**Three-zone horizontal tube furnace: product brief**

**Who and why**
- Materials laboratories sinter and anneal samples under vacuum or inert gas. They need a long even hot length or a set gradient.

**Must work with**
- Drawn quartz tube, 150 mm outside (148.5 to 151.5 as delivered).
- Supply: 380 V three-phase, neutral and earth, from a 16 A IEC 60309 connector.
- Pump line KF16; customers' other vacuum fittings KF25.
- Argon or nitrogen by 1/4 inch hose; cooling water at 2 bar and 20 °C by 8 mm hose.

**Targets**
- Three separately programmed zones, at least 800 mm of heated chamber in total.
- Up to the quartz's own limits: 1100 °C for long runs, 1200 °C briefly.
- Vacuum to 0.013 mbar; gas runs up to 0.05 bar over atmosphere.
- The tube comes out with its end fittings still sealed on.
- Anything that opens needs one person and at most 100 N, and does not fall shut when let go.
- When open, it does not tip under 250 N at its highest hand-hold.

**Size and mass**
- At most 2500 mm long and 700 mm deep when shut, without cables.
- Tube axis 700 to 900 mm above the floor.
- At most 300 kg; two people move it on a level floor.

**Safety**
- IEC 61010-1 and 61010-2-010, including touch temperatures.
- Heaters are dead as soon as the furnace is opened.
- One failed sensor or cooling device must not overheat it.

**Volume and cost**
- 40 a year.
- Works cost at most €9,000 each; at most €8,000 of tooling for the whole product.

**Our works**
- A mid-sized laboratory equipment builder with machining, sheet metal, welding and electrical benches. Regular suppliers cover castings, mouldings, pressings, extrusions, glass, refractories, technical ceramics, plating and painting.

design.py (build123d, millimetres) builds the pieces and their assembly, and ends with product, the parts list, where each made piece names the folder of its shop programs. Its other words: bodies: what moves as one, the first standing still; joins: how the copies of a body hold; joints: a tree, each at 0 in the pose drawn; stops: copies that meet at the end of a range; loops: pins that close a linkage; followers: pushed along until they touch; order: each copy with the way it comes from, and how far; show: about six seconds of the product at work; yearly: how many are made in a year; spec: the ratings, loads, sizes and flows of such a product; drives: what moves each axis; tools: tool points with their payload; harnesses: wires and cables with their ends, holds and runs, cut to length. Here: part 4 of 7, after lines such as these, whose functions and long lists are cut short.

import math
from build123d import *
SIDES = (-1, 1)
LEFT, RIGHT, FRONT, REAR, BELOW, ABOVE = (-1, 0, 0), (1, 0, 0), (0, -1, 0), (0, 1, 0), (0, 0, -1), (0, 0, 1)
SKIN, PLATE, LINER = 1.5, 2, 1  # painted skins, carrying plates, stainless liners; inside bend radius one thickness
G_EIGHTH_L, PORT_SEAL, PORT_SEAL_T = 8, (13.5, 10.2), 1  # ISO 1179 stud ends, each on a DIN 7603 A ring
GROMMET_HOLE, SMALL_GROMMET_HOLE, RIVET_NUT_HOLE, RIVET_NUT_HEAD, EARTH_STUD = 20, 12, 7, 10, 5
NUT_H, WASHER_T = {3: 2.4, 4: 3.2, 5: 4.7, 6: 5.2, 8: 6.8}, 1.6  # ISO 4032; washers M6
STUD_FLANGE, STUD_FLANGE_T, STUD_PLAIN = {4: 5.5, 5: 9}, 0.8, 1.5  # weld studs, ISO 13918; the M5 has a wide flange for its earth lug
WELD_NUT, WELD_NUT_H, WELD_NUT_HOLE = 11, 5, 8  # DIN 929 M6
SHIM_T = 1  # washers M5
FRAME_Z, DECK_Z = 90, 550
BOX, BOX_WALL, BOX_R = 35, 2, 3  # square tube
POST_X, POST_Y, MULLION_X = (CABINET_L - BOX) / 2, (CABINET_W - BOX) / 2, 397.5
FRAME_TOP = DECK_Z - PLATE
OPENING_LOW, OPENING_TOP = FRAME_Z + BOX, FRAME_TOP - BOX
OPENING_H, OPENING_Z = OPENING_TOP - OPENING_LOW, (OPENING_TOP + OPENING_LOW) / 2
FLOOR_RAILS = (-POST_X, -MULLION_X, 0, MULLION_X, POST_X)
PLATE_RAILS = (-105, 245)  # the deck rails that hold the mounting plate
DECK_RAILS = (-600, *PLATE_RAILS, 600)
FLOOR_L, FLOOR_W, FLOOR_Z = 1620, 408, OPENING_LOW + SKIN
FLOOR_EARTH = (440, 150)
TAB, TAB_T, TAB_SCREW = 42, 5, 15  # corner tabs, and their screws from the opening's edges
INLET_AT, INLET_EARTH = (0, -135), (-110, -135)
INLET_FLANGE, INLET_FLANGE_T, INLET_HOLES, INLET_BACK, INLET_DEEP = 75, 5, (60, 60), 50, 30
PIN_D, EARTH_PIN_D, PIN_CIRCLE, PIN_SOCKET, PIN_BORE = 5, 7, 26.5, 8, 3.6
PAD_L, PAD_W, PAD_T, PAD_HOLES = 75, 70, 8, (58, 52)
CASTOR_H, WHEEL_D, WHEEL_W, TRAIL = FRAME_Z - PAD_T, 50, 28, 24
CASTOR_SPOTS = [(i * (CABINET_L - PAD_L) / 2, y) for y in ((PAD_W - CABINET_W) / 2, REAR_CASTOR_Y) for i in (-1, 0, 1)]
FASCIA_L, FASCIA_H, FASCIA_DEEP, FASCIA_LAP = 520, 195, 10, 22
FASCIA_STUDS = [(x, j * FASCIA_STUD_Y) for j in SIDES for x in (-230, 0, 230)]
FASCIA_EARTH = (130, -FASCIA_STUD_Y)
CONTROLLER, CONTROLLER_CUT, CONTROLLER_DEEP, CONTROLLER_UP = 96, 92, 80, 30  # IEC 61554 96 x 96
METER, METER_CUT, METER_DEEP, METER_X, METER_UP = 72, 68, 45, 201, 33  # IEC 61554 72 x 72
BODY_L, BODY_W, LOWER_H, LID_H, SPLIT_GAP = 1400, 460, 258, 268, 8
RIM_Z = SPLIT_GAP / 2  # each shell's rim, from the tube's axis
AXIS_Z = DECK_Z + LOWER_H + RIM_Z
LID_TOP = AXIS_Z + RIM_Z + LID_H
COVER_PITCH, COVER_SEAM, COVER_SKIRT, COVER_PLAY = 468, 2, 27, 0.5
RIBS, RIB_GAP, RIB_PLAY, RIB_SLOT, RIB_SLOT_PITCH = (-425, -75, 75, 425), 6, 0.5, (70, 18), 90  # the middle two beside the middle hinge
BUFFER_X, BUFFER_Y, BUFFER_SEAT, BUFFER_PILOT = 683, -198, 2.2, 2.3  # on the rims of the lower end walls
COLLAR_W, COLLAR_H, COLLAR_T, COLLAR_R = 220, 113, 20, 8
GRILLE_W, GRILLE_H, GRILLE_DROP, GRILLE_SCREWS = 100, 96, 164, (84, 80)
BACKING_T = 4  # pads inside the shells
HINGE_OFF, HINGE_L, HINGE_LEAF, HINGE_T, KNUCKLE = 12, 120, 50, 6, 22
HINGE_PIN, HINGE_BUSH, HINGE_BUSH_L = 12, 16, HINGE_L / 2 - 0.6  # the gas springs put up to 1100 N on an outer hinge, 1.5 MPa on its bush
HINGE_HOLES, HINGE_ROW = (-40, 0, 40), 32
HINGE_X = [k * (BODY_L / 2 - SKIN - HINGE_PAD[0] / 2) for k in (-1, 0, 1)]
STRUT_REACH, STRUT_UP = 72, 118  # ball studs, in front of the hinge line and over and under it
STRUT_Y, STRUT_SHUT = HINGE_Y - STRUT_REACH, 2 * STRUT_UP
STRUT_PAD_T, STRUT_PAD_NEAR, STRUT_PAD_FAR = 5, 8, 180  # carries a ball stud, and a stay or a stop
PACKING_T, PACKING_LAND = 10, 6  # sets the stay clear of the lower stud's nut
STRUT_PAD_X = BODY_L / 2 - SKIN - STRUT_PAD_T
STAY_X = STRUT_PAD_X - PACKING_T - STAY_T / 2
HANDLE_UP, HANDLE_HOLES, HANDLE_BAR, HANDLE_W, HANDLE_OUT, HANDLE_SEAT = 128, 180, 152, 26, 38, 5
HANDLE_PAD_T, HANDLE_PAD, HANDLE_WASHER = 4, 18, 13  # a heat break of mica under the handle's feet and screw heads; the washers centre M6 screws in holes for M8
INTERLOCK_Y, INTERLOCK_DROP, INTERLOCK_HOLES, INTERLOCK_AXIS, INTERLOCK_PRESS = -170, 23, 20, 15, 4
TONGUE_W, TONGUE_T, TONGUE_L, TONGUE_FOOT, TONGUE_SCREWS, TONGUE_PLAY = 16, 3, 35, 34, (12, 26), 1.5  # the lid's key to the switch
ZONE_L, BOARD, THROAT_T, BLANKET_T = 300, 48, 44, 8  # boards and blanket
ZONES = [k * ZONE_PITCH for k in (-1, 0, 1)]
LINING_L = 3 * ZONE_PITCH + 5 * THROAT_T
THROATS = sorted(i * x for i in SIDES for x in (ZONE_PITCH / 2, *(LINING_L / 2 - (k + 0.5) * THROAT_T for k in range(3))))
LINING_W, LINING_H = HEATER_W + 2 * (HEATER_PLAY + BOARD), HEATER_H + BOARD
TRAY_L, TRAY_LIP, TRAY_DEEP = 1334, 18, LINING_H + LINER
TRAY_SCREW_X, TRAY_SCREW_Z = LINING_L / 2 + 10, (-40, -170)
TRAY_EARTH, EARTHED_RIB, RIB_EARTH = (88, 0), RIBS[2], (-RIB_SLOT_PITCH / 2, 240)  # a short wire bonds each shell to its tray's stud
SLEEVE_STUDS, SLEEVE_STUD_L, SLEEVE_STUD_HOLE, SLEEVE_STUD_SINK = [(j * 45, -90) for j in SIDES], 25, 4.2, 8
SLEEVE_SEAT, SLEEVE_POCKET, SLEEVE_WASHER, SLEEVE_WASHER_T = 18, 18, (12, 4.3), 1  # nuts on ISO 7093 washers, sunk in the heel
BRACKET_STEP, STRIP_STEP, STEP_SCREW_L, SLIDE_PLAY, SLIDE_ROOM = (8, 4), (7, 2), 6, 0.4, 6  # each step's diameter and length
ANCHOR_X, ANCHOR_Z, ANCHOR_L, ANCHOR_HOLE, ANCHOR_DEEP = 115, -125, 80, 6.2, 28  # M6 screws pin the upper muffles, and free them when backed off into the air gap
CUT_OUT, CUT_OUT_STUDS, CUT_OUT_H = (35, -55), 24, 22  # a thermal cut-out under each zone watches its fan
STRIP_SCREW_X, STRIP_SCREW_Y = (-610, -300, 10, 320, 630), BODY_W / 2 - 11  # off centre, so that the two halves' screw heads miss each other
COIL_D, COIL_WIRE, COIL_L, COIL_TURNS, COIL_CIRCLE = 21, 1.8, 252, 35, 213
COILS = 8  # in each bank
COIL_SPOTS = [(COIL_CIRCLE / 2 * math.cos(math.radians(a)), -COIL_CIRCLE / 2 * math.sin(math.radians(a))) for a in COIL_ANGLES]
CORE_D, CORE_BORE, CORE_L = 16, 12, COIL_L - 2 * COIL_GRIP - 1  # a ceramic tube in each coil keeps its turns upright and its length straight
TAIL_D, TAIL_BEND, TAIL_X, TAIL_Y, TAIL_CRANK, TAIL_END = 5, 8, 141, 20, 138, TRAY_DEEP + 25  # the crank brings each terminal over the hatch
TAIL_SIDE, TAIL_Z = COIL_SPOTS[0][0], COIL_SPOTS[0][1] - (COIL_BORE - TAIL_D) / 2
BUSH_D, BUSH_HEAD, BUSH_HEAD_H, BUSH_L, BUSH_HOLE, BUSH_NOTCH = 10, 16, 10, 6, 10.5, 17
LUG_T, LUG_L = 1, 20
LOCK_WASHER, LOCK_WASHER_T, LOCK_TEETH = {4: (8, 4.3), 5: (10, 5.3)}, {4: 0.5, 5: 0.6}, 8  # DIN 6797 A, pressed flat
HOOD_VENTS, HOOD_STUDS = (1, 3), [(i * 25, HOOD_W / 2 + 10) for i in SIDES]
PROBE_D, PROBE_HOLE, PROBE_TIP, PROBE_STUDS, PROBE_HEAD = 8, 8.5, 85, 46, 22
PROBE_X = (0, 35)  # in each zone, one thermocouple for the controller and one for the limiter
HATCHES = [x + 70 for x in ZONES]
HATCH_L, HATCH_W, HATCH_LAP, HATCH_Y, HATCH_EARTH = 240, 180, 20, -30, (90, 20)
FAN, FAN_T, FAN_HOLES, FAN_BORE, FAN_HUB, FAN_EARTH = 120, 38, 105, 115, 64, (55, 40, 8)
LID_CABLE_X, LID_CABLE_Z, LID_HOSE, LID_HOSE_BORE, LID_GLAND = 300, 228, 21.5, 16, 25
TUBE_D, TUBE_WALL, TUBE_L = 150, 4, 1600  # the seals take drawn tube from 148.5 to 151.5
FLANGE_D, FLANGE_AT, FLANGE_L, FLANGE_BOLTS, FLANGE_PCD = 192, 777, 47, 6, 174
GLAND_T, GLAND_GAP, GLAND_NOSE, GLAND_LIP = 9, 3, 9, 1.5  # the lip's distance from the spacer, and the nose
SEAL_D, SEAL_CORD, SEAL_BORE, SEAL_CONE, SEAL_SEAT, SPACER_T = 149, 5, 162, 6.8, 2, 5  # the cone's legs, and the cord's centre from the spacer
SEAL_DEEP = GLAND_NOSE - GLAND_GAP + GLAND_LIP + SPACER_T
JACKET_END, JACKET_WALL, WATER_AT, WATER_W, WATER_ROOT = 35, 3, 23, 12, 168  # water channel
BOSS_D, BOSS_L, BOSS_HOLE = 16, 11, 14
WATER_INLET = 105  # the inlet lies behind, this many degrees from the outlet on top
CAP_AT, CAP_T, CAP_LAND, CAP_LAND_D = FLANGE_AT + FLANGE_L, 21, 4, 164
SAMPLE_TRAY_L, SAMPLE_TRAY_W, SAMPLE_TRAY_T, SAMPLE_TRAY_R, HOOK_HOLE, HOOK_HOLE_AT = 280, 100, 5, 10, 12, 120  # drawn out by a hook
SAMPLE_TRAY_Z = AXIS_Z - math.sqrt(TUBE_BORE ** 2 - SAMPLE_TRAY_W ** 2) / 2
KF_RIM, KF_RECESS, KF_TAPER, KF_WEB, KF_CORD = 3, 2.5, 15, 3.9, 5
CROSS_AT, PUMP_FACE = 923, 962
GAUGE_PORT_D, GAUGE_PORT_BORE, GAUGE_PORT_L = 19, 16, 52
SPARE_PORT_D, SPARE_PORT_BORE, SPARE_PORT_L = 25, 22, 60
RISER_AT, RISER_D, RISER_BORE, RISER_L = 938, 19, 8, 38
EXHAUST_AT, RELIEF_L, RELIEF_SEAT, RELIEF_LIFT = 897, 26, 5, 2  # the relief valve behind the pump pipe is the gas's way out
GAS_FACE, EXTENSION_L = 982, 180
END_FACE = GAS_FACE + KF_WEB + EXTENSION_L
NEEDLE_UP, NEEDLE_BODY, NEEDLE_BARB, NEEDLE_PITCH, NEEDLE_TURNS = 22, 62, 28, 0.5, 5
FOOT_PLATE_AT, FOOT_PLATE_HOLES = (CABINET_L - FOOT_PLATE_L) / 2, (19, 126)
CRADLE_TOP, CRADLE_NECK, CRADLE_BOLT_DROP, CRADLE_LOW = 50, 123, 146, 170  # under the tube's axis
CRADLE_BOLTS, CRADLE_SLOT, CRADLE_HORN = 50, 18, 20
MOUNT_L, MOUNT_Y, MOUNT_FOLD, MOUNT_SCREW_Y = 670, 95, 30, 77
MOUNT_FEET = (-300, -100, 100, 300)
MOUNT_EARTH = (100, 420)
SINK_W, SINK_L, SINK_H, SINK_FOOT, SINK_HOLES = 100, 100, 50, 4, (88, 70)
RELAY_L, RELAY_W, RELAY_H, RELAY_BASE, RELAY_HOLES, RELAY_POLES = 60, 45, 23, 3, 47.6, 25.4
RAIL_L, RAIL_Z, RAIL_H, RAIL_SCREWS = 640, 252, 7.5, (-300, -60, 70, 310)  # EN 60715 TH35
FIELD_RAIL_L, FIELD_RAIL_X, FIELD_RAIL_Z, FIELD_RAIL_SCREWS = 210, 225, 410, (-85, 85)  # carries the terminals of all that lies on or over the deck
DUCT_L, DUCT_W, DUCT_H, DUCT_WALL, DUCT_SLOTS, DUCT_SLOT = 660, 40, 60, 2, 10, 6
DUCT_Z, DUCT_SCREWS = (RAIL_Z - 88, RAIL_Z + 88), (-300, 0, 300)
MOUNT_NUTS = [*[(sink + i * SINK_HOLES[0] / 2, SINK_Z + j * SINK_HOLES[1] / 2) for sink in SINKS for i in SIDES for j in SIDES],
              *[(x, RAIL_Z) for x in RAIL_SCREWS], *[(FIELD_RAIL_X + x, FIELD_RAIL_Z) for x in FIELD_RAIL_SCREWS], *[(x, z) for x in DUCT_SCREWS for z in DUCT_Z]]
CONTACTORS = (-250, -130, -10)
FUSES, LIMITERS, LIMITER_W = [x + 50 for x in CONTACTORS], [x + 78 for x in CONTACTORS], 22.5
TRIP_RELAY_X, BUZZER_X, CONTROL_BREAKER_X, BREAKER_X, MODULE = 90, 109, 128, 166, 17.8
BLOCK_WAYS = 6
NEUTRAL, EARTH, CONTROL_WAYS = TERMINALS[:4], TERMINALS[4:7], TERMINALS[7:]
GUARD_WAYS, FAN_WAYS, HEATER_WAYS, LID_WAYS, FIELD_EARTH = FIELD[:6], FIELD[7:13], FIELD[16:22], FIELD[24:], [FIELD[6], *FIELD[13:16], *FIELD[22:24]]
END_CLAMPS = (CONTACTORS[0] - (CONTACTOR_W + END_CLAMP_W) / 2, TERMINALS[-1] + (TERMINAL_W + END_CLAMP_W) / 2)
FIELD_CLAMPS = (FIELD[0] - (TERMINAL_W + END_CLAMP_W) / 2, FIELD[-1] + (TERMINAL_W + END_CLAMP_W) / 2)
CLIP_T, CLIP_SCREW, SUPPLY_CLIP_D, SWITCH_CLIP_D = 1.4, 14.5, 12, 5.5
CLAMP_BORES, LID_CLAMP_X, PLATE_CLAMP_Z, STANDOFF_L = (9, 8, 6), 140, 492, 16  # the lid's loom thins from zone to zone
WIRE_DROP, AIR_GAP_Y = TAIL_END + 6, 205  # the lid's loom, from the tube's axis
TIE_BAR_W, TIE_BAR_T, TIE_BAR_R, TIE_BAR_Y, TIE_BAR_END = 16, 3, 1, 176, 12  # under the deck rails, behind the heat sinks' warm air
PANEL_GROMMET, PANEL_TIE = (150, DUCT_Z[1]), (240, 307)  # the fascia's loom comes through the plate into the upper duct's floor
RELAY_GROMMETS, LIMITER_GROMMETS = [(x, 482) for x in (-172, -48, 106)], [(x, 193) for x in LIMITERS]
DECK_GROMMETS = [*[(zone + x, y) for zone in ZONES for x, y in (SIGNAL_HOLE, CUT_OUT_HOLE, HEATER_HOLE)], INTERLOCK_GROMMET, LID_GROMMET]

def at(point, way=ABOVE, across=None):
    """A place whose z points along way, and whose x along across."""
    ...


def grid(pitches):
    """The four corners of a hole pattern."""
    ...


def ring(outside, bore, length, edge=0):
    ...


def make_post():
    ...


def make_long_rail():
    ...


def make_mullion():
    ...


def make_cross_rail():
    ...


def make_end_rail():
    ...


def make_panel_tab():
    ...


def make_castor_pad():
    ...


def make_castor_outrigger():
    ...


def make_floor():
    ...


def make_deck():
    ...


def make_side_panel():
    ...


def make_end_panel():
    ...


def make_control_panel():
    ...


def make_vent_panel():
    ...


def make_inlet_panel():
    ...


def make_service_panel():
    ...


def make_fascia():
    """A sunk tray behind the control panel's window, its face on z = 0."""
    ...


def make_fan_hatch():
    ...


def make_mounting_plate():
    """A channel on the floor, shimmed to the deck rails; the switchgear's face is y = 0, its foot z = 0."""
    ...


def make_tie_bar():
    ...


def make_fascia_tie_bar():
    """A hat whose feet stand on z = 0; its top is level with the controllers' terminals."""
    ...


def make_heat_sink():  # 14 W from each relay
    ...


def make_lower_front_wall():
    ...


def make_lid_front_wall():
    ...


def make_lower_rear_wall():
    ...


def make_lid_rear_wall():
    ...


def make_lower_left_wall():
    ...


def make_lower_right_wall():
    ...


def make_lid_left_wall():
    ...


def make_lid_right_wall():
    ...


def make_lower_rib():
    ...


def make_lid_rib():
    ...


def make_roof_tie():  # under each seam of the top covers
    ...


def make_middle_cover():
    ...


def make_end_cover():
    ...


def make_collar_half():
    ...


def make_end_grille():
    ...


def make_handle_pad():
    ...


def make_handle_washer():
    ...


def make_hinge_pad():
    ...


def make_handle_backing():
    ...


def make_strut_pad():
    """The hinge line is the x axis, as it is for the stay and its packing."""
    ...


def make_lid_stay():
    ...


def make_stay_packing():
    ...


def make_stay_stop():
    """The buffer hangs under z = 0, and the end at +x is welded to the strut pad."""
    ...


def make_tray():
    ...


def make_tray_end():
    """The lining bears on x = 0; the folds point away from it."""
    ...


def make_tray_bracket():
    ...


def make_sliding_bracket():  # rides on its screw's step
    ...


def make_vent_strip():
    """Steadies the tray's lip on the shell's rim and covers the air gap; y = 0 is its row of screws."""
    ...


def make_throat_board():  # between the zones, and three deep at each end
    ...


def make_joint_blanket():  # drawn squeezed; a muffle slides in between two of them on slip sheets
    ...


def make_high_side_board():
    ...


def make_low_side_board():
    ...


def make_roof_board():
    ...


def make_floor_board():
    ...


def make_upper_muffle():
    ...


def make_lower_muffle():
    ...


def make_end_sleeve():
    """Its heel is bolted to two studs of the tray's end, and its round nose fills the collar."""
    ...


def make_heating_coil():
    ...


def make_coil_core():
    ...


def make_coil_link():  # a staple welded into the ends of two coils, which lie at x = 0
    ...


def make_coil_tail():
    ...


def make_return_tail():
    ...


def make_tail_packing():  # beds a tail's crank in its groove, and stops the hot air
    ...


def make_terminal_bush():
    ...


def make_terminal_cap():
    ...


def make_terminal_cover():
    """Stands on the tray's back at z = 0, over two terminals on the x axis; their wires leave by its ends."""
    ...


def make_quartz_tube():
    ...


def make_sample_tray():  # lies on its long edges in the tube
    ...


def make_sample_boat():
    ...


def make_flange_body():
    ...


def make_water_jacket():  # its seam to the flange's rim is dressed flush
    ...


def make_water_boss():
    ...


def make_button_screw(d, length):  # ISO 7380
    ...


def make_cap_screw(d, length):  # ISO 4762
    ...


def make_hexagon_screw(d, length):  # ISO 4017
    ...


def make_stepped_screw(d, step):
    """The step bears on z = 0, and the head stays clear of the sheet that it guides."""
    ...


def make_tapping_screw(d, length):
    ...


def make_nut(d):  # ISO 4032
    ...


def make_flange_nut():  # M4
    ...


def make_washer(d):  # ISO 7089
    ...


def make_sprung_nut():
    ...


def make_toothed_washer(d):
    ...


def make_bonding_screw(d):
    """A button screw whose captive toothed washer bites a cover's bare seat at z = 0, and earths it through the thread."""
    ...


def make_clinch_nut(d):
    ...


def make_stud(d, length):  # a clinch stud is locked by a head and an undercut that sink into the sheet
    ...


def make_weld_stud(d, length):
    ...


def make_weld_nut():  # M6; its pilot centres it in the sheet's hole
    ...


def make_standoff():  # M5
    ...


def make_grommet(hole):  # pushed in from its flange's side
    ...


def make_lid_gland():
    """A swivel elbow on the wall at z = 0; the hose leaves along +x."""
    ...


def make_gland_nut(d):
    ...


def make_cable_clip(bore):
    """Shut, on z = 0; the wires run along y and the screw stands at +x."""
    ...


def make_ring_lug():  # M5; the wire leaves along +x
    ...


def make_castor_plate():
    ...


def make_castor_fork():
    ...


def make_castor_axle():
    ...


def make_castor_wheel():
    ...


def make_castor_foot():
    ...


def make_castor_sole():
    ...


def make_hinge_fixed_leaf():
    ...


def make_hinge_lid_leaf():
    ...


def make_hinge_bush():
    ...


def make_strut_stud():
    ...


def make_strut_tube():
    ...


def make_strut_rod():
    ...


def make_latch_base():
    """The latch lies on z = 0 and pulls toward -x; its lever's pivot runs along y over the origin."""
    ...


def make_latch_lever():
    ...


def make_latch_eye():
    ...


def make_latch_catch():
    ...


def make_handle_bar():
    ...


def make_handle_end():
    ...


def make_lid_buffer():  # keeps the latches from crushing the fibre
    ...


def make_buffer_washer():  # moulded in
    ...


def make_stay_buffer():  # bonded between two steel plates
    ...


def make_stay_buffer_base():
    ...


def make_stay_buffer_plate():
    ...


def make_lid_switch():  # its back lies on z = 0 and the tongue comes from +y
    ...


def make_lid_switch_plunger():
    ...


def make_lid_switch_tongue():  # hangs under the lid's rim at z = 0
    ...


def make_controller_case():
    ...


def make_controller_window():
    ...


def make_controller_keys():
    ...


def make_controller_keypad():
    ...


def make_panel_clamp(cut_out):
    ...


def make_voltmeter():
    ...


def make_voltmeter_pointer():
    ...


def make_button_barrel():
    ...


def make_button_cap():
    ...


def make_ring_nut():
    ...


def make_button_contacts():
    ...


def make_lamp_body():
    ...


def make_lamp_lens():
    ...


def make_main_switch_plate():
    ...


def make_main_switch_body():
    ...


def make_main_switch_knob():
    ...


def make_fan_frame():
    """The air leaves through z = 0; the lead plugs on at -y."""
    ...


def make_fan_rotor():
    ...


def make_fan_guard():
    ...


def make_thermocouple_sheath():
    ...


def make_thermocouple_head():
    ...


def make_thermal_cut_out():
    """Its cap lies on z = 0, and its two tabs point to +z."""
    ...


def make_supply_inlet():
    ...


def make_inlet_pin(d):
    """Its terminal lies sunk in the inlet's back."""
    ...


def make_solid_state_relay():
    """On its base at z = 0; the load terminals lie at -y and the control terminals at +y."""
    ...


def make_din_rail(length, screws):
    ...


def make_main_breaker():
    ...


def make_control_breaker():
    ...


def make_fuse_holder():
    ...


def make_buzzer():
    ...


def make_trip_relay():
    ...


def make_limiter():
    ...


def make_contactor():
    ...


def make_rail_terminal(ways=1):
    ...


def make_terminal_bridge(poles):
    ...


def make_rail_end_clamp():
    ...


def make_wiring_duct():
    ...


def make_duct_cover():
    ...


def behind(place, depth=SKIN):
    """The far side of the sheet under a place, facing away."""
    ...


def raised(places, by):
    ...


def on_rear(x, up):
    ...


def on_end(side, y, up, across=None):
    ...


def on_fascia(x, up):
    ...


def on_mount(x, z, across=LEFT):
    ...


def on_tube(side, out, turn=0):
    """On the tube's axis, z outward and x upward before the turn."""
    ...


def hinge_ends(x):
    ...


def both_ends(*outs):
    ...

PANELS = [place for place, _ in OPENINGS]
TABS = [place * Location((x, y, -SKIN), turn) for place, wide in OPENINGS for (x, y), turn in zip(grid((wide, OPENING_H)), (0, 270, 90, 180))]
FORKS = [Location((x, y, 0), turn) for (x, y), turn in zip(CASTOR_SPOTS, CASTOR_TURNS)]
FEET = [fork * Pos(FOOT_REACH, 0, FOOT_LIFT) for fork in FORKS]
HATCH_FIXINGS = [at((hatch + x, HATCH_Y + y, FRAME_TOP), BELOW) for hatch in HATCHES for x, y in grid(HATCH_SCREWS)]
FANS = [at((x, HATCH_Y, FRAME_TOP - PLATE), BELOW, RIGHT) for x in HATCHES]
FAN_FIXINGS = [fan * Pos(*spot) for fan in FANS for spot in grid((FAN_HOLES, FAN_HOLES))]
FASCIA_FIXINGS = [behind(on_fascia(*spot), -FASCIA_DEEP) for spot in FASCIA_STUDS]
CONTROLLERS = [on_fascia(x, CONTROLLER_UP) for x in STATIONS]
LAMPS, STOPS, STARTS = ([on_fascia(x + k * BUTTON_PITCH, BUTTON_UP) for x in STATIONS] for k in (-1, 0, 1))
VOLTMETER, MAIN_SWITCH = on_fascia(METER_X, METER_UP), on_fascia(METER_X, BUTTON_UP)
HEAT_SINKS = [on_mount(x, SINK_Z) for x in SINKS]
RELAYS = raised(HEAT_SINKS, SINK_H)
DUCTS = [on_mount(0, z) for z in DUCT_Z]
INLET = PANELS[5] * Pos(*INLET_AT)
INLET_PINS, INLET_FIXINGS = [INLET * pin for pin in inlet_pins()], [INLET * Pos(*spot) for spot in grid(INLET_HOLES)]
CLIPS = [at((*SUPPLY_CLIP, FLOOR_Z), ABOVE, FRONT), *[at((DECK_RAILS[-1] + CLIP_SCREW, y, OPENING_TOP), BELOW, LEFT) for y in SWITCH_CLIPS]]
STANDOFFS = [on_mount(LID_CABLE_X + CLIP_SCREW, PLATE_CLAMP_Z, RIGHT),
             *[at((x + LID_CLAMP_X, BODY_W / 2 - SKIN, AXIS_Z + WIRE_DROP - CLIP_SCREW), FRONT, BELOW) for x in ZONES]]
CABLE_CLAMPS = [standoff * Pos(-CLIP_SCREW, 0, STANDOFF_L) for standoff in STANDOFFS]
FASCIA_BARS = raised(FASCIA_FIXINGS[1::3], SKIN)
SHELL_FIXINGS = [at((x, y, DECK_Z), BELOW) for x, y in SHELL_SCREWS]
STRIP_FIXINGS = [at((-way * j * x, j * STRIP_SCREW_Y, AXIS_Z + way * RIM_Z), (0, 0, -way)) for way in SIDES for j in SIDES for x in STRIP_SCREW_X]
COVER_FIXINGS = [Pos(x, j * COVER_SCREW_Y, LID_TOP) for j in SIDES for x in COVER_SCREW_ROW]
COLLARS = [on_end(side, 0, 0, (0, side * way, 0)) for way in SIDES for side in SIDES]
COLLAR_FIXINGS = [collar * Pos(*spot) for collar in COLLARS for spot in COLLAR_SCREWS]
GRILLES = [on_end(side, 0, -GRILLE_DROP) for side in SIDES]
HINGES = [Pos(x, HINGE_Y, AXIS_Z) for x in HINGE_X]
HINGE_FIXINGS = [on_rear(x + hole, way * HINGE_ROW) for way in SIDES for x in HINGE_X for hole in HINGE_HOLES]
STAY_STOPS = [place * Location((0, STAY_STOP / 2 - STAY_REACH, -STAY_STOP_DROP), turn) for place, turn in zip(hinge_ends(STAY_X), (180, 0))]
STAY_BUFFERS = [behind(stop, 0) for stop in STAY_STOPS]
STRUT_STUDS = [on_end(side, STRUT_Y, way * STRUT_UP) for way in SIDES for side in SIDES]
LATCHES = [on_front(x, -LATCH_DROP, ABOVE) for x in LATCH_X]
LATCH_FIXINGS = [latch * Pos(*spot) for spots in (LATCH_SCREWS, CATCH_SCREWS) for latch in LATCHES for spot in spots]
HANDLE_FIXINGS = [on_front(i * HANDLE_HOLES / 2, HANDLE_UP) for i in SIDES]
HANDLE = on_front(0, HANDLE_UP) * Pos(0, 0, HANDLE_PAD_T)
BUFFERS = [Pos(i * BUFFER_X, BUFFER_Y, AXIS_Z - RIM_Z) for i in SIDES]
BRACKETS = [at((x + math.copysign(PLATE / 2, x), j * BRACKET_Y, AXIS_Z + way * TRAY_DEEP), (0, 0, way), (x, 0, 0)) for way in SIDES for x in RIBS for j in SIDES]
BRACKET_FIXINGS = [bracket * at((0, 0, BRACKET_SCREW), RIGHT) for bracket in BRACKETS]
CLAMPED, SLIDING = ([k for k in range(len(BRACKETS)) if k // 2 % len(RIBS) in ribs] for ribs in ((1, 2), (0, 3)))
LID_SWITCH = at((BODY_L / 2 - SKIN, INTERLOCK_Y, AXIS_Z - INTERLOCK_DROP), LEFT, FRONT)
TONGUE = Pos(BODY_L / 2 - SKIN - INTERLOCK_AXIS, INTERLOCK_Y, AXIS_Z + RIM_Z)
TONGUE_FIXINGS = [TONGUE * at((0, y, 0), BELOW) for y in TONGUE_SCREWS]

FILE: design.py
LID_GLANDS = [on_rear(-way * LID_CABLE_X, way * LID_CABLE_Z) * Rot(0, 0, turn) for way, turn in zip(SIDES, (0, 180))]

HALVES = [Pos(0, 0, AXIS_Z) * Rot(turn, 0, 0) for turn in (0, 180)]  # the lid's lining is the lower one turned over
ENDS = [Rot(0, 0, 180), Rot(0, 0, 0)]  # left, right
TRAY_ENDS = [half * end * Pos(LINING_L / 2, 0, 0) for half in HALVES for end in ENDS]
SLEEVE_FIXINGS = [end * at((LINER, *spot), RIGHT) for end in TRAY_ENDS for spot in SLEEVE_STUDS]
BANKS = [half * Pos(x, 0, 0) for half in HALVES for x in ZONES]
LINK_SPOTS = [((a[0] + b[0]) / 2, (a[1] + b[1]) / 2) for a, b in zip(COIL_SPOTS, COIL_SPOTS[1:])]
BUSHES = [bank * at((TAIL_X, j * TAIL_Y, -TRAY_DEEP), BELOW, (0, j, 0)) for bank in BANKS for j in SIDES]
HEATER_LUGS = raised(BUSHES, BUSH_HEAD_H + SHIM_T + NUT_H[5])
HOODS = [bank * at((TAIL_X, 0, -TRAY_DEEP), BELOW, FRONT) for bank in BANKS]
HOOD_FIXINGS = [hood * Pos(*spot) for hood in HOODS for spot in HOOD_STUDS]
PROBES = [bank * at((x, 0, -TRAY_DEEP), BELOW, RIGHT) for x in PROBE_X for bank in BANKS[:3]]
PROBE_FIXINGS = [probe * Pos(0, j * PROBE_STUDS / 2) for probe in PROBES for j in SIDES]
CUT_OUTS = [bank * at((*CUT_OUT, -TRAY_DEEP), BELOW, RIGHT) for bank in BANKS[:3]]
CUT_OUT_FIXINGS = [cut_out * Pos(0, j * CUT_OUT_STUDS / 2) for cut_out in CUT_OUTS for j in SIDES]
ANCHORS = [at((x + i * ANCHOR_X, j * (LINING_W / 2 + LINER), AXIS_Z - ANCHOR_Z), (0, j, 0)) for j in SIDES for x in ZONES for i in SIDES]
EARTHS = [(at((*FLOOR_EARTH, FLOOR_Z), ABOVE, LEFT), SKIN), (on_mount(*MOUNT_EARTH, BELOW), PLATE), (behind(on_fascia(*FASCIA_EARTH), SKIN - FASCIA_DEEP), SKIN),
          *[(at((*TRAY_EARTH, AXIS_Z + way * (TRAY_DEEP + STUD_FLANGE_T)), (0, 0, way), REAR), STUD_FLANGE_T) for way in SIDES],
          (behind(PANELS[5] * Pos(*INLET_EARTH)), SKIN),
          *[(at((EARTHED_RIB + PLATE / 2, RIB_EARTH[0], AXIS_Z + way * RIB_EARTH[1]), RIGHT, FRONT), PLATE) for way in SIDES],
          *[(Pos(x, HATCH_Y, FRAME_TOP - PLATE) * at((*HATCH_EARTH, 0), BELOW, REAR), PLATE) for x in HATCHES]]  # each lug's seat, and the sheet or flange under it
EARTH_SEATS, EARTH_ROOTS = [place for place, _ in EARTHS], [place * Pos(0, 0, -t) for place, t in EARTHS]
SECOND_LUGS = [place * Location((0, 0, LUG_T), 180) for place in EARTH_SEATS[3:5] + EARTH_SEATS[8:]]
TOP_LUGS = EARTH_SEATS[:3] + SECOND_LUGS[:2] + EARTH_SEATS[5:8] + SECOND_LUGS[2:]

JACKETS = [on_tube(-1, FLANGE_AT), on_tube(1, FLANGE_AT, -WATER_INLET)]
BOSSES = [jacket * Rot(0, 0, a) * at((FLANGE_D / 2 - JACKET_WALL, 0, WATER_AT), RIGHT) for jacket in JACKETS for a in (0, WATER_INLET)]
GLAND_AT, SPACER_AT = FLANGE_AT - GLAND_GAP, FLANGE_AT + SEAL_DEEP - SPACER_T
GAUGE_JOINT = Location((-CROSS_AT, 0, AXIS_Z + GAUGE_PORT_L + KF_WEB / 2), 215)
SPARE_JOINT = Location((-CROSS_AT, 0, AXIS_Z - SPARE_PORT_L - KF_WEB / 2), 255)
KF25_JOINTS = [on_tube(-1, PUMP_FACE + KF_WEB / 2, -125), SPARE_JOINT, on_tube(1, GAS_FACE + KF_WEB / 2, -80), on_tube(1, END_FACE + KF_WEB / 2, 15)]
PUMP_VALVE = on_tube(-1, PUMP_FACE + KF_WEB)
VACUUM_GAUGE = Pos(-CROSS_AT, 0, AXIS_Z + GAUGE_PORT_L + KF_WEB)
RISERS = [Pos(RISER_AT, 0, AXIS_Z + RISER_L), at((-EXHAUST_AT, RISER_L, AXIS_Z), REAR, RIGHT)]
GAS_VALVE, RELIEF_VALVE = raised(RISERS, PORT_SEAL_T)
BARBS = raised(BOSSES, BOSS_L + PORT_SEAL_T)
NEEDLE, DIAL_GAUGE = GAS_VALVE * at((0, 0, NEEDLE_UP), RIGHT), GAS_VALVE * Pos(0, 0, NEEDLE_BODY + PORT_SEAL_T)
SUPPORT_FIXINGS = [Pos(i * POST_X + x, y, DECK_Z) for i in SIDES for x, y in grid(FOOT_PLATE_HOLES)]
CRADLE_FIXINGS = [end * at((CAP_AT + PLATE, j * CRADLE_BOLTS / 2, AXIS_Z - CRADLE_BOLT_DROP), RIGHT) for end in ENDS for j in SIDES]


def placed(piece, places):
    return [place * piece for place in places]


def on_rail(*xs):
    return raised([on_mount(x, RAIL_Z) for x in xs], RAIL_H)


def on_field_rail(*xs):
    return raised([on_mount(x, FIELD_RAIL_Z) for x in xs], RAIL_H)


def middle(ways):
    return (ways[0] + ways[-1]) / 2


if __name__ == "__main__":
    assembly = Compound(children=[
        # Cabinet frame
        *placed(make_post(), [at((i * POST_X, j * POST_Y, (FRAME_Z + FRAME_TOP) / 2), ABOVE, (-i, 0, 0)) for i in SIDES for j in SIDES]),  # Post
        *placed(make_long_rail(), [at((0, j * POST_Y, z), RIGHT, (0, 0, up)) for z, up in ((FRAME_Z + BOX / 2, 1), (FRAME_TOP - BOX / 2, -1)) for j in SIDES]),  # Long rail
        *placed(make_mullion(), [at((i * MULLION_X, j * POST_Y, OPENING_Z), ABOVE, (0, -j, 0)) for i in SIDES for j in SIDES]),  # Mullion
        *placed(make_cross_rail(), [at((x, 0, FRAME_Z + BOX / 2), REAR, LEFT if x > 0 else RIGHT) for x in FLOOR_RAILS]),  # Cross rail
        *placed(make_cross_rail(), [at((x, 0, FRAME_TOP - BOX / 2), REAR, BELOW) for x in DECK_RAILS]),  # Cross rail
        *placed(make_end_rail(), [at((i * POST_X, 0, FRAME_TOP - BOX / 2), REAR, ABOVE) for i in SIDES]),  # End rail
        *placed(make_panel_tab(), TABS),  # Panel tab
        *placed(make_castor_pad(), [Pos(x, y, CASTOR_H) for x, y in CASTOR_SPOTS[:3]]),  # Castor pad
        *placed(make_castor_outrigger(), [Pos(x, y, CASTOR_H) for x, y in CASTOR_SPOTS[3:]]),  # Castor outrigger
        Pos(0, 0, OPENING_LOW) * make_floor(),  # Floor-1
        Pos(0, 0, FRAME_TOP) * make_deck(),  # Deck-1
        *placed(make_castor_plate(), [Pos(x, y, 0) for x, y in CASTOR_SPOTS]),  # Castor plate
        *placed(make_castor_fork(), FORKS),  # Castor fork
        *placed(make_castor_axle(), FORKS),  # Castor axle
        *placed(make_castor_wheel(), FORKS),  # Castor wheel
        *placed(make_castor_foot(), FEET),  # Castor foot
        *placed(make_castor_sole(), FEET),  # Castor sole
        *placed(make_button_screw(6, 10), [at((x + u, y + v, CASTOR_H - 4), BELOW) for x, y in CASTOR_SPOTS for u, v in grid(PAD_HOLES)]),  # Castor screw
        # Panels
        *placed(make_side_panel(), [PANELS[0], PANELS[2]]),  # Side panel
        PANELS[1] * make_control_panel(),  # Control panel-1
        PANELS[3] * make_vent_panel(),  # Vent panel-1
        PANELS[4] * make_service_panel(),  # Service panel-1
        PANELS[5] * make_inlet_panel(),  # Inlet panel-1
        *placed(make_end_panel(), PANELS[6:]),  # End panel
        *placed(make_bonding_screw(5), [tab * Pos(TAB_SCREW, TAB_SCREW, SKIN) for tab in TABS]),  # Panel screw
        INLET * make_supply_inlet(),  # Supply inlet-1
        INLET_PINS[0] * make_inlet_pin(EARTH_PIN_D),  # Inlet earth pin-1
        *placed(make_inlet_pin(PIN_D), INLET_PINS[1:]),  # Inlet pin
        *placed(make_clinch_nut(4), map(behind, INLET_FIXINGS)),  # Inlet nut
        *placed(make_button_screw(4, 10), raised(INLET_FIXINGS, INLET_FLANGE_T)),  # Inlet screw
        # Fascia
        on_fascia(0, 0) * make_fascia(),  # Fascia-1
        *placed(make_weld_stud(4, 10), FASCIA_FIXINGS),  # Fascia stud
        *placed(make_fascia_tie_bar(), FASCIA_BARS),  # Fascia tie bar
        *placed(make_flange_nut(), [stud * Pos(0, 0, SKIN + PLATE * (x != 0)) for stud, (x, _) in zip(FASCIA_FIXINGS, FASCIA_STUDS)]),  # Fascia nut
        *placed(make_controller_case(), CONTROLLERS),  # Controller case
        *placed(make_controller_window(), CONTROLLERS),  # Controller window
        *placed(make_controller_keypad(), CONTROLLERS),  # Controller keypad
        *placed(make_controller_keys(), CONTROLLERS),  # Controller keys
        *placed(make_panel_clamp(CONTROLLER_CUT), CONTROLLERS),  # Controller clamp
        VOLTMETER * make_voltmeter(),  # Voltmeter-1
        VOLTMETER * make_voltmeter_pointer(),  # Voltmeter pointer-1
        VOLTMETER * make_panel_clamp(METER_CUT),  # Voltmeter clamp-1
        *placed(make_lamp_body(), LAMPS),  # Lamp body
        *placed(make_lamp_lens(), LAMPS),  # Lamp lens
        *placed(make_ring_nut(), LAMPS),  # Lamp nut
        *placed(make_button_barrel(), STOPS + STARTS),  # Button barrel
        *placed(make_button_cap(), STOPS),  # Stop button
        *placed(make_button_cap(), STARTS),  # Start button
        *placed(make_ring_nut(), STOPS + STARTS),  # Button nut
        *placed(make_button_contacts(), STOPS + STARTS),  # Button contacts
        MAIN_SWITCH * make_main_switch_plate(),  # Main switch plate-1
        MAIN_SWITCH * make_main_switch_body(),  # Main switch body-1
        MAIN_SWITCH * make_main_switch_knob(),  # Main switch knob-1
        # Switchgear and fans
        Pos(0, MOUNT_Y, FLOOR_Z) * make_mounting_plate(),  # Mounting plate-1
        *placed(make_tapping_screw(4.8, 13), [Pos(x, MOUNT_SCREW_Y, FLOOR_Z + PLATE) for x in MOUNT_FEET]),  # Mounting screw
        *placed(make_tapping_screw(4.8, 13), [at((x, MOUNT_SCREW_Y, OPENING_TOP - SHIM_T - PLATE), BELOW) for x in PLATE_RAILS]),  # Mounting screw
        *placed(make_washer(5), [at((x, MOUNT_SCREW_Y, OPENING_TOP), BELOW) for x in PLATE_RAILS]),  # Mounting shim
        *placed(make_clinch_nut(4), [behind(on_mount(*spot), PLATE) for spot in MOUNT_NUTS]),  # Mounting nut
        *placed(make_heat_sink(), HEAT_SINKS),  # Heat sink
        *placed(make_button_screw(4, 10), [sink * Pos(x, y, SINK_FOOT) for sink in HEAT_SINKS for x, y in grid(SINK_HOLES)]),  # Heat sink screw
        *placed(make_solid_state_relay(), RELAYS),  # Solid state relay
        *placed(make_button_screw(4, 10), [relay * Pos(0, j * RELAY_HOLES / 2, RELAY_BASE) for relay in RELAYS for j in SIDES]),  # Relay screw
        on_mount(0, RAIL_Z, RIGHT) * make_din_rail(RAIL_L, RAIL_SCREWS),  # DIN rail-1
        on_mount(FIELD_RAIL_X, FIELD_RAIL_Z, RIGHT) * make_din_rail(FIELD_RAIL_L, FIELD_RAIL_SCREWS),  # Field rail-1
        *placed(make_button_screw(4, 6), raised([on_mount(x, RAIL_Z) for x in RAIL_SCREWS], 1)),  # Rail screw
        *placed(make_button_screw(4, 6), raised([on_mount(FIELD_RAIL_X + x, FIELD_RAIL_Z) for x in FIELD_RAIL_SCREWS], 1)),  # Rail screw
        *placed(make_contactor(), on_rail(*CONTACTORS)),  # Contactor
        *placed(make_fuse_holder(), on_rail(*FUSES)),  # Fuse holder
        *placed(make_limiter(), on_rail(*LIMITERS)),  # Temperature limiter
        *placed(make_trip_relay(), on_rail(TRIP_RELAY_X)),  # Trip relay
        *placed(make_buzzer(), on_rail(BUZZER_X)),  # Buzzer
        *placed(make_control_breaker(), on_rail(CONTROL_BREAKER_X)),  # Control breaker
        *placed(make_main_breaker(), on_rail(BREAKER_X)),  # Main breaker
        *placed(make_rail_terminal(), on_rail(*NEUTRAL)),  # Rail terminal
        *placed(make_rail_terminal(), on_rail(*EARTH) + on_field_rail(*FIELD_EARTH)),  # Earth terminal
        *placed(make_rail_terminal(BLOCK_WAYS), on_rail(middle(CONTROL_WAYS)) + on_field_rail(*map(middle, (GUARD_WAYS, FAN_WAYS, HEATER_WAYS, LID_WAYS)))),  # Terminal block
        *placed(make_terminal_bridge(3), on_field_rail(middle(FAN_WAYS[:3]))),  # Live bridge
        *placed(make_terminal_bridge(3), on_field_rail(middle(FAN_WAYS[3:]))),  # Fan neutral bridge
        *placed(make_terminal_bridge(len(NEUTRAL)), on_rail(middle(NEUTRAL))),  # Neutral bridge
        *placed(make_rail_end_clamp(), on_rail(*END_CLAMPS) + on_field_rail(*FIELD_CLAMPS)),  # Rail end clamp
        *placed(make_wiring_duct(), DUCTS),  # Wiring duct
        *placed(make_duct_cover(), DUCTS),  # Duct cover
        *placed(make_button_screw(4, 6), [duct * Pos(x, 0, DUCT_WALL) for duct in DUCTS for x in DUCT_SCREWS]),  # Duct screw
        *placed(make_fan_hatch(), [Pos(x, HATCH_Y, FRAME_TOP - PLATE) for x in HATCHES]),  # Fan hatch
        *placed(make_clinch_nut(5), [behind(place, PLATE) for place in HATCH_FIXINGS]),  # Hatch nut
        *placed(make_button_screw(5, 8), raised(HATCH_FIXINGS, PLATE)),  # Hatch screw
        *placed(make_fan_frame(), FANS),  # Fan frame
        *placed(make_fan_rotor(), FANS),  # Fan rotor
        *placed(make_fan_guard(), raised(FANS, FAN_T)),  # Fan guard
        *placed(make_clinch_nut(4), [behind(place, PLATE) for place in FAN_FIXINGS]),  # Fan nut
        *placed(make_cap_screw(4, 45), raised(FAN_FIXINGS, FAN_T + SKIN)),  # Fan screw
        on_mount(*PANEL_GROMMET) * make_grommet(GROMMET_HOLE),  # Grommet-1
        *placed(make_grommet(GROMMET_HOLE), [Pos(*spot, DECK_Z) for spot in DECK_GROMMETS]),  # Grommet
        *placed(make_grommet(SMALL_GROMMET_HOLE), [on_mount(*spot) for spot in RELAY_GROMMETS + LIMITER_GROMMETS]),  # Signal grommet

        *placed(make_stud(EARTH_STUD, 12), EARTH_ROOTS[:3] + EARTH_ROOTS[5:]),  # Earth stud
        *placed(make_weld_stud(EARTH_STUD, 12), EARTH_ROOTS[3:5]),  # Tray earth stud
        *placed(make_ring_lug(), EARTH_SEATS + SECOND_LUGS),  # Earth lug
        *placed(make_toothed_washer(5), raised(TOP_LUGS, LUG_T)),  # Earth lock washer
        *placed(make_nut(5), raised(TOP_LUGS, LUG_T + LOCK_WASHER_T[5])),  # Earth nut
        CLIPS[0] * make_cable_clip(SUPPLY_CLIP_D),  # Cable clip-1
        *placed(make_cable_clip(SWITCH_CLIP_D), CLIPS[1:]),  # Small cable clip
        *placed(make_tapping_screw(4.8, 13), [clip * Pos(CLIP_SCREW, 0, 2 * CLIP_T) for clip in CLIPS]),  # Clip screw
        Pos(0, TIE_BAR_Y, OPENING_TOP - TIE_BAR_T / 2) * make_tie_bar(),  # Tie bar-1
        *placed(make_tapping_screw(4.8, 13), [at((x, TIE_BAR_Y, OPENING_TOP - TIE_BAR_T), BELOW) for x in DECK_RAILS]),  # Tie bar screw
        # Lower shell and lid
        Pos(0, -BODY_W / 2, AXIS_Z) * make_lower_front_wall(),  # Lower front wall-1
        Location((0, BODY_W / 2, AXIS_Z), 180) * make_lower_rear_wall(),  # Lower rear wall-1
        Pos(-BODY_L / 2, 0, AXIS_Z) * make_lower_left_wall(),  # Lower left wall-1
        Location((BODY_L / 2, 0, AXIS_Z), 180) * make_lower_right_wall(),  # Lower right wall-1
        Pos(0, -BODY_W / 2, AXIS_Z) * make_lid_front_wall(),  # Lid front wall-1
        Location((0, BODY_W / 2, AXIS_Z), 180) * make_lid_rear_wall(),  # Lid rear wall-1
        Pos(-BODY_L / 2, 0, AXIS_Z) * make_lid_left_wall(),  # Lid left wall-1
        Location((BODY_L / 2, 0, AXIS_Z), 180) * make_lid_right_wall(),  # Lid right wall-1
        *placed(make_clinch_nut(6), map(behind, SHELL_FIXINGS)),  # Shell nut
        *placed(make_button_screw(6, 10), raised(SHELL_FIXINGS, PLATE)),  # Shell screw
        *placed(make_lower_rib(), [at((x, 0, AXIS_Z), LEFT, REAR) for x in RIBS]),  # Lower rib
        *placed(make_lid_rib(), [at((x, 0, AXIS_Z), RIGHT, REAR) for x in RIBS]),  # Lid rib
        *placed(make_clinch_nut(5), [behind(place, PLATE) for place in BRACKET_FIXINGS]),  # Rib nut
        *placed(make_grommet(GROMMET_HOLE), [at((x + PLATE / 2, AIR_GAP_Y, AXIS_Z + WIRE_DROP), RIGHT) for x in RIBS[1:]]),  # Rib grommet
        *placed(make_lid_buffer(), BUFFERS),  # Lid buffer
        *placed(make_buffer_washer(), BUFFERS),  # Buffer washer
        *placed(make_tapping_screw(2.9, 9.5), raised(BUFFERS, BUFFER_SEAT)),  # Buffer screw
        *placed(make_roof_tie(), [Pos(i * COVER_PITCH / 2, 0, LID_TOP) for i in SIDES]),  # Roof tie
        Pos(0, 0, LID_TOP + SKIN) * make_middle_cover(),  # Middle cover-1
        *placed(make_end_cover(), [end * Pos(COVER_PITCH, 0, LID_TOP + SKIN) for end in ENDS]),  # End cover
        *placed(make_clinch_nut(4), map(behind, COVER_FIXINGS)),  # Cover nut
        *placed(make_bonding_screw(4), raised(COVER_FIXINGS, SKIN)),  # Cover screw
        *placed(make_collar_half(), COLLARS),  # Collar half
        *placed(make_clinch_nut(5), map(behind, COLLAR_FIXINGS)),  # Collar nut
        *placed(make_button_screw(5, 25), raised(COLLAR_FIXINGS, COLLAR_T)),  # Collar screw
        *placed(make_end_grille(), GRILLES),  # End grille
        *placed(make_tapping_screw(4.2, 9.5), [grille * Pos(x, y, SKIN) for grille in GRILLES for x, y in grid(GRILLE_SCREWS)]),  # Grille screw
        *placed(make_hinge_pad(), [behind(on_rear(x, way * HINGE_ROW)) for way in SIDES for x in HINGE_X]),  # Hinge pad
        *placed(make_clinch_nut(6), [behind(place, SKIN + BACKING_T) for place in HINGE_FIXINGS]),  # Hinge nut
        *placed(make_hinge_fixed_leaf(), HINGES),  # Hinge fixed leaf
        *placed(make_hinge_lid_leaf(), HINGES),  # Hinge lid leaf
        *placed(make_hinge_bush(), [hinge * at((-HINGE_BUSH_L / 2, 0, 0), RIGHT) for hinge in HINGES]),  # Hinge bush
        *placed(make_button_screw(6, 16), raised(HINGE_FIXINGS, HINGE_T)),  # Hinge screw
        *placed(make_strut_pad(), [place * Rot(0, turn, 0) for turn in (180, 0) for place in hinge_ends(STRUT_PAD_X + STRUT_PAD_T / 2)]),  # Strut pad
        *placed(make_stay_packing(), hinge_ends(STRUT_PAD_X - PACKING_T / 2)),  # Stay packing
        *placed(make_lid_stay(), hinge_ends(STAY_X)),  # Lid stay
        *placed(make_stay_stop(), STAY_STOPS),  # Stay stop
        *placed(make_stay_buffer(), STAY_BUFFERS),  # Stay buffer
        *placed(make_stay_buffer_base(), STAY_BUFFERS),  # Stay buffer base
        *placed(make_stay_buffer_plate(), STAY_BUFFERS),  # Stay buffer plate
        *placed(make_strut_stud(), STRUT_STUDS),  # Strut stud
        *placed(make_nut(8), [behind(stud, SKIN + STRUT_PAD_T) for stud in STRUT_STUDS]),  # Strut nut
        *placed(make_strut_rod(), [on_end(side, STRUT_Y, -STRUT_UP, ABOVE) for side in SIDES]),  # Strut rod
        *placed(make_strut_tube(), [on_end(side, STRUT_Y, STRUT_UP, BELOW) for side in SIDES]),  # Strut tube
        *placed(make_latch_base(), LATCHES),  # Latch base
        *placed(make_latch_lever(), LATCHES),  # Latch lever
        *placed(make_latch_eye(), LATCHES),  # Latch eye
        *placed(make_latch_catch(), LATCHES),  # Latch catch
        *placed(make_clinch_nut(4), map(behind, LATCH_FIXINGS)),  # Latch nut
        *placed(make_button_screw(4, 8), raised(LATCH_FIXINGS, 2)),  # Latch screw
        *placed(make_handle_pad(), [place * end for place, end in zip(HANDLE_FIXINGS, ENDS)]),  # Handle pad
        HANDLE * make_handle_bar(),  # Handle bar-1
        *placed(make_handle_end(), [HANDLE * end for end in ENDS]),  # Handle end
        *placed(make_handle_backing(), map(behind, HANDLE_FIXINGS)),  # Handle backing
        *placed(make_clinch_nut(6), [behind(place, SKIN + BACKING_T) for place in HANDLE_FIXINGS]),  # Handle nut
        *placed(make_handle_washer(), raised(HANDLE_FIXINGS, HANDLE_PAD_T + HANDLE_SEAT)),  # Handle washer
        *placed(make_cap_screw(6, 25), raised(HANDLE_FIXINGS, 2 * HANDLE_PAD_T + HANDLE_SEAT)),  # Handle screw
        LID_SWITCH * make_lid_switch(),  # Lid switch-1
        LID_SWITCH * make_lid_switch_plunger(),  # Lid switch plunger-1
        *placed(make_button_screw(4, 10), [on_end(1, INTERLOCK_Y + j * INTERLOCK_HOLES / 2, -INTERLOCK_DROP) for j in SIDES]),  # Interlock screw
        TONGUE * make_lid_switch_tongue(),  # Lid switch tongue-1
        *placed(make_clinch_nut(4), map(behind, TONGUE_FIXINGS)),  # Tongue nut
        *placed(make_button_screw(4, 8), raised(TONGUE_FIXINGS, TONGUE_T)),  # Tongue screw
        *placed(make_lid_gland(), LID_GLANDS),  # Lid gland
        *placed(make_gland_nut(LID_GLAND), map(behind, LID_GLANDS)),  # Lid gland nut
        *placed(make_standoff(), STANDOFFS),  # Standoff
        *placed(make_button_screw(5, 8), [behind(STANDOFFS[0], PLATE), *map(behind, STANDOFFS[1:])]),  # Standoff screw
        *placed(make_cable_clip(CLAMP_BORES[0]), CABLE_CLAMPS[:2]),  # Cable clamp
        CABLE_CLAMPS[2] * make_cable_clip(CLAMP_BORES[1]),  # Middle cable clamp-1
        CABLE_CLAMPS[3] * make_cable_clip(CLAMP_BORES[2]),  # End cable clamp-1
        *placed(make_button_screw(5, 8), raised(STANDOFFS, STANDOFF_L + 2 * CLIP_T)),  # Cable clamp screw
        # Hot chamber
        *placed(make_tray(), HALVES),  # Tray
        *placed(make_tray_end(), TRAY_ENDS),  # Tray end
        *placed(make_tapping_screw(4.2, 9.5), [at((i * TRAY_SCREW_X, j * (LINING_W / 2 + LINER), AXIS_Z - way * z), (0, j, 0))
                                               for way in SIDES for j in SIDES for i in SIDES for z in TRAY_SCREW_Z]),  # Tray screw
        *placed(make_tray_bracket(), [BRACKETS[k] for k in CLAMPED]),  # Tray bracket
        *placed(make_sliding_bracket(), [BRACKETS[k] for k in SLIDING]),  # Sliding bracket
        *placed(make_button_screw(5, 8), raised([BRACKET_FIXINGS[k] for k in CLAMPED], SKIN)),  # Bracket screw
        *placed(make_stepped_screw(5, BRACKET_STEP), [BRACKET_FIXINGS[k] for k in SLIDING]),  # Stepped screw
        *placed(make_weld_nut(), ANCHORS),  # Anchor nut
        *placed(make_hexagon_screw(6, ANCHOR_L), raised(ANCHORS, WELD_NUT_H)),  # Anchor screw
        *placed(make_vent_strip(), [half * end * Pos(0, STRIP_SCREW_Y, -RIM_Z) for half in HALVES for end in ENDS]),  # Vent strip
        *placed(make_clinch_nut(4), map(behind, STRIP_FIXINGS)),  # Strip nut
        *placed(make_stepped_screw(4, STRIP_STEP), STRIP_FIXINGS),  # Strip screw
        *placed(make_throat_board(), [half * Pos(x, 0, 0) for half in HALVES for x in THROATS]),  # Throat board
        *placed(make_joint_blanket(), [bank * Pos(i * (ZONE_L + BLANKET_T) / 2, 0, 0) for bank in BANKS for i in SIDES]),  # Joint blanket
        *placed(make_floor_board(), BANKS[:3]),  # Floor board
        *placed(make_roof_board(), BANKS[3:]),  # Roof board
        *placed(make_high_side_board(), BANKS),  # High side board
        *placed(make_low_side_board(), BANKS),  # Low side board
        *placed(make_lower_muffle(), BANKS[:3]),  # Lower muffle
        *placed(make_upper_muffle(), BANKS[3:]),  # Upper muffle
        *placed(make_end_sleeve(), [end * Pos(LINER, 0, 0) for end in TRAY_ENDS]),  # End sleeve
        *placed(make_weld_stud(4, SLEEVE_STUD_L), SLEEVE_FIXINGS),  # Sleeve stud
        *placed(ring(*SLEEVE_WASHER, SLEEVE_WASHER_T), raised(SLEEVE_FIXINGS, SLEEVE_SEAT)),  # Sleeve washer
        *placed(make_nut(4), raised(SLEEVE_FIXINGS, SLEEVE_SEAT + SLEEVE_WASHER_T)),  # Sleeve nut
        *placed(make_heating_coil(), [bank * at((-COIL_L / 2, y, z), RIGHT) for bank in BANKS for y, z in COIL_SPOTS]),  # Heating coil
        *placed(make_coil_core(), [bank * at((-CORE_L / 2, y, z), RIGHT) for bank in BANKS for y, z in COIL_SPOTS]),  # Coil core
        *placed(make_coil_link(), [bank * at((i * COIL_L / 2, y, z), (0, y, z), (i, 0, 0)) for bank in BANKS for (y, z), i in zip(LINK_SPOTS, SIDES * COILS)]),  # Coil link
        *placed(make_coil_tail(), [bank * Pos(TAIL_X, 0, 0) for bank in BANKS]),  # Coil tail
        *placed(make_return_tail(), [bank * Pos(TAIL_X, 0, 0) for bank in BANKS]),  # Return tail
        *placed(make_tail_packing(), [bank * Pos(TAIL_X, j * (TAIL_SIDE + TAIL_Y) / 2, -TAIL_CRANK) for bank in BANKS for j in SIDES]),  # Tail packing
        *placed(make_nut(5), [behind(bush, LINER + BUSH_HEAD_H) for bush in BUSHES]),  # Tail nut
        *placed(make_terminal_bush(), [behind(bush, LINER) for bush in BUSHES]),  # Terminal bush
        *placed(make_terminal_cap(), BUSHES),  # Terminal cap
        *placed(make_washer(5), raised(BUSHES, BUSH_HEAD_H)),  # Bush washer
        *placed(make_nut(5), raised(BUSHES, BUSH_HEAD_H + SHIM_T)),  # Bush nut
        *placed(make_ring_lug(), HEATER_LUGS),  # Terminal lug
        *placed(make_sprung_nut(), raised(HEATER_LUGS, LUG_T)),  # Terminal nut
        *placed(make_terminal_cover(), HOODS),  # Terminal cover
        *placed(make_stud(4, 10), raised(HOOD_FIXINGS, -LINER)),  # Terminal cover stud
        *placed(make_nut(4), raised(HOOD_FIXINGS, LINER)),  # Terminal cover nut
        *placed(make_thermocouple_sheath(), PROBES),  # Thermocouple sheath
        *placed(make_thermocouple_head(), PROBES),  # Thermocouple head
        *placed(make_stud(4, 10), raised(PROBE_FIXINGS, -LINER)),  # Probe stud
        *placed(make_nut(4), raised(PROBE_FIXINGS, PLATE)),  # Probe nut
        *placed(make_thermal_cut_out(), CUT_OUTS),  # Thermal cut-out
        *placed(make_stud(3, 8), raised(CUT_OUT_FIXINGS, -LINER)),  # Cut-out stud
        *placed(make_nut(3), raised(CUT_OUT_FIXINGS, LINER)),  # Cut-out nut
        # Tube and flanges
        on_tube(1, -TUBE_L / 2) * make_quartz_tube(),  # Quartz tube-1
        Pos(0, 0, SAMPLE_TRAY_Z) * make_sample_tray(),  # Sample tray-1
        Pos(0, 0, SAMPLE_TRAY_Z + SAMPLE_TRAY_T) * make_sample_boat(),  # Sample boat-1
        *placed(make_flange_body(), both_ends(FLANGE_AT)),  # Flange body
        *placed(make_water_jacket(), JACKETS),  # Water jacket
        *placed(make_water_boss(), BOSSES),  # Water boss
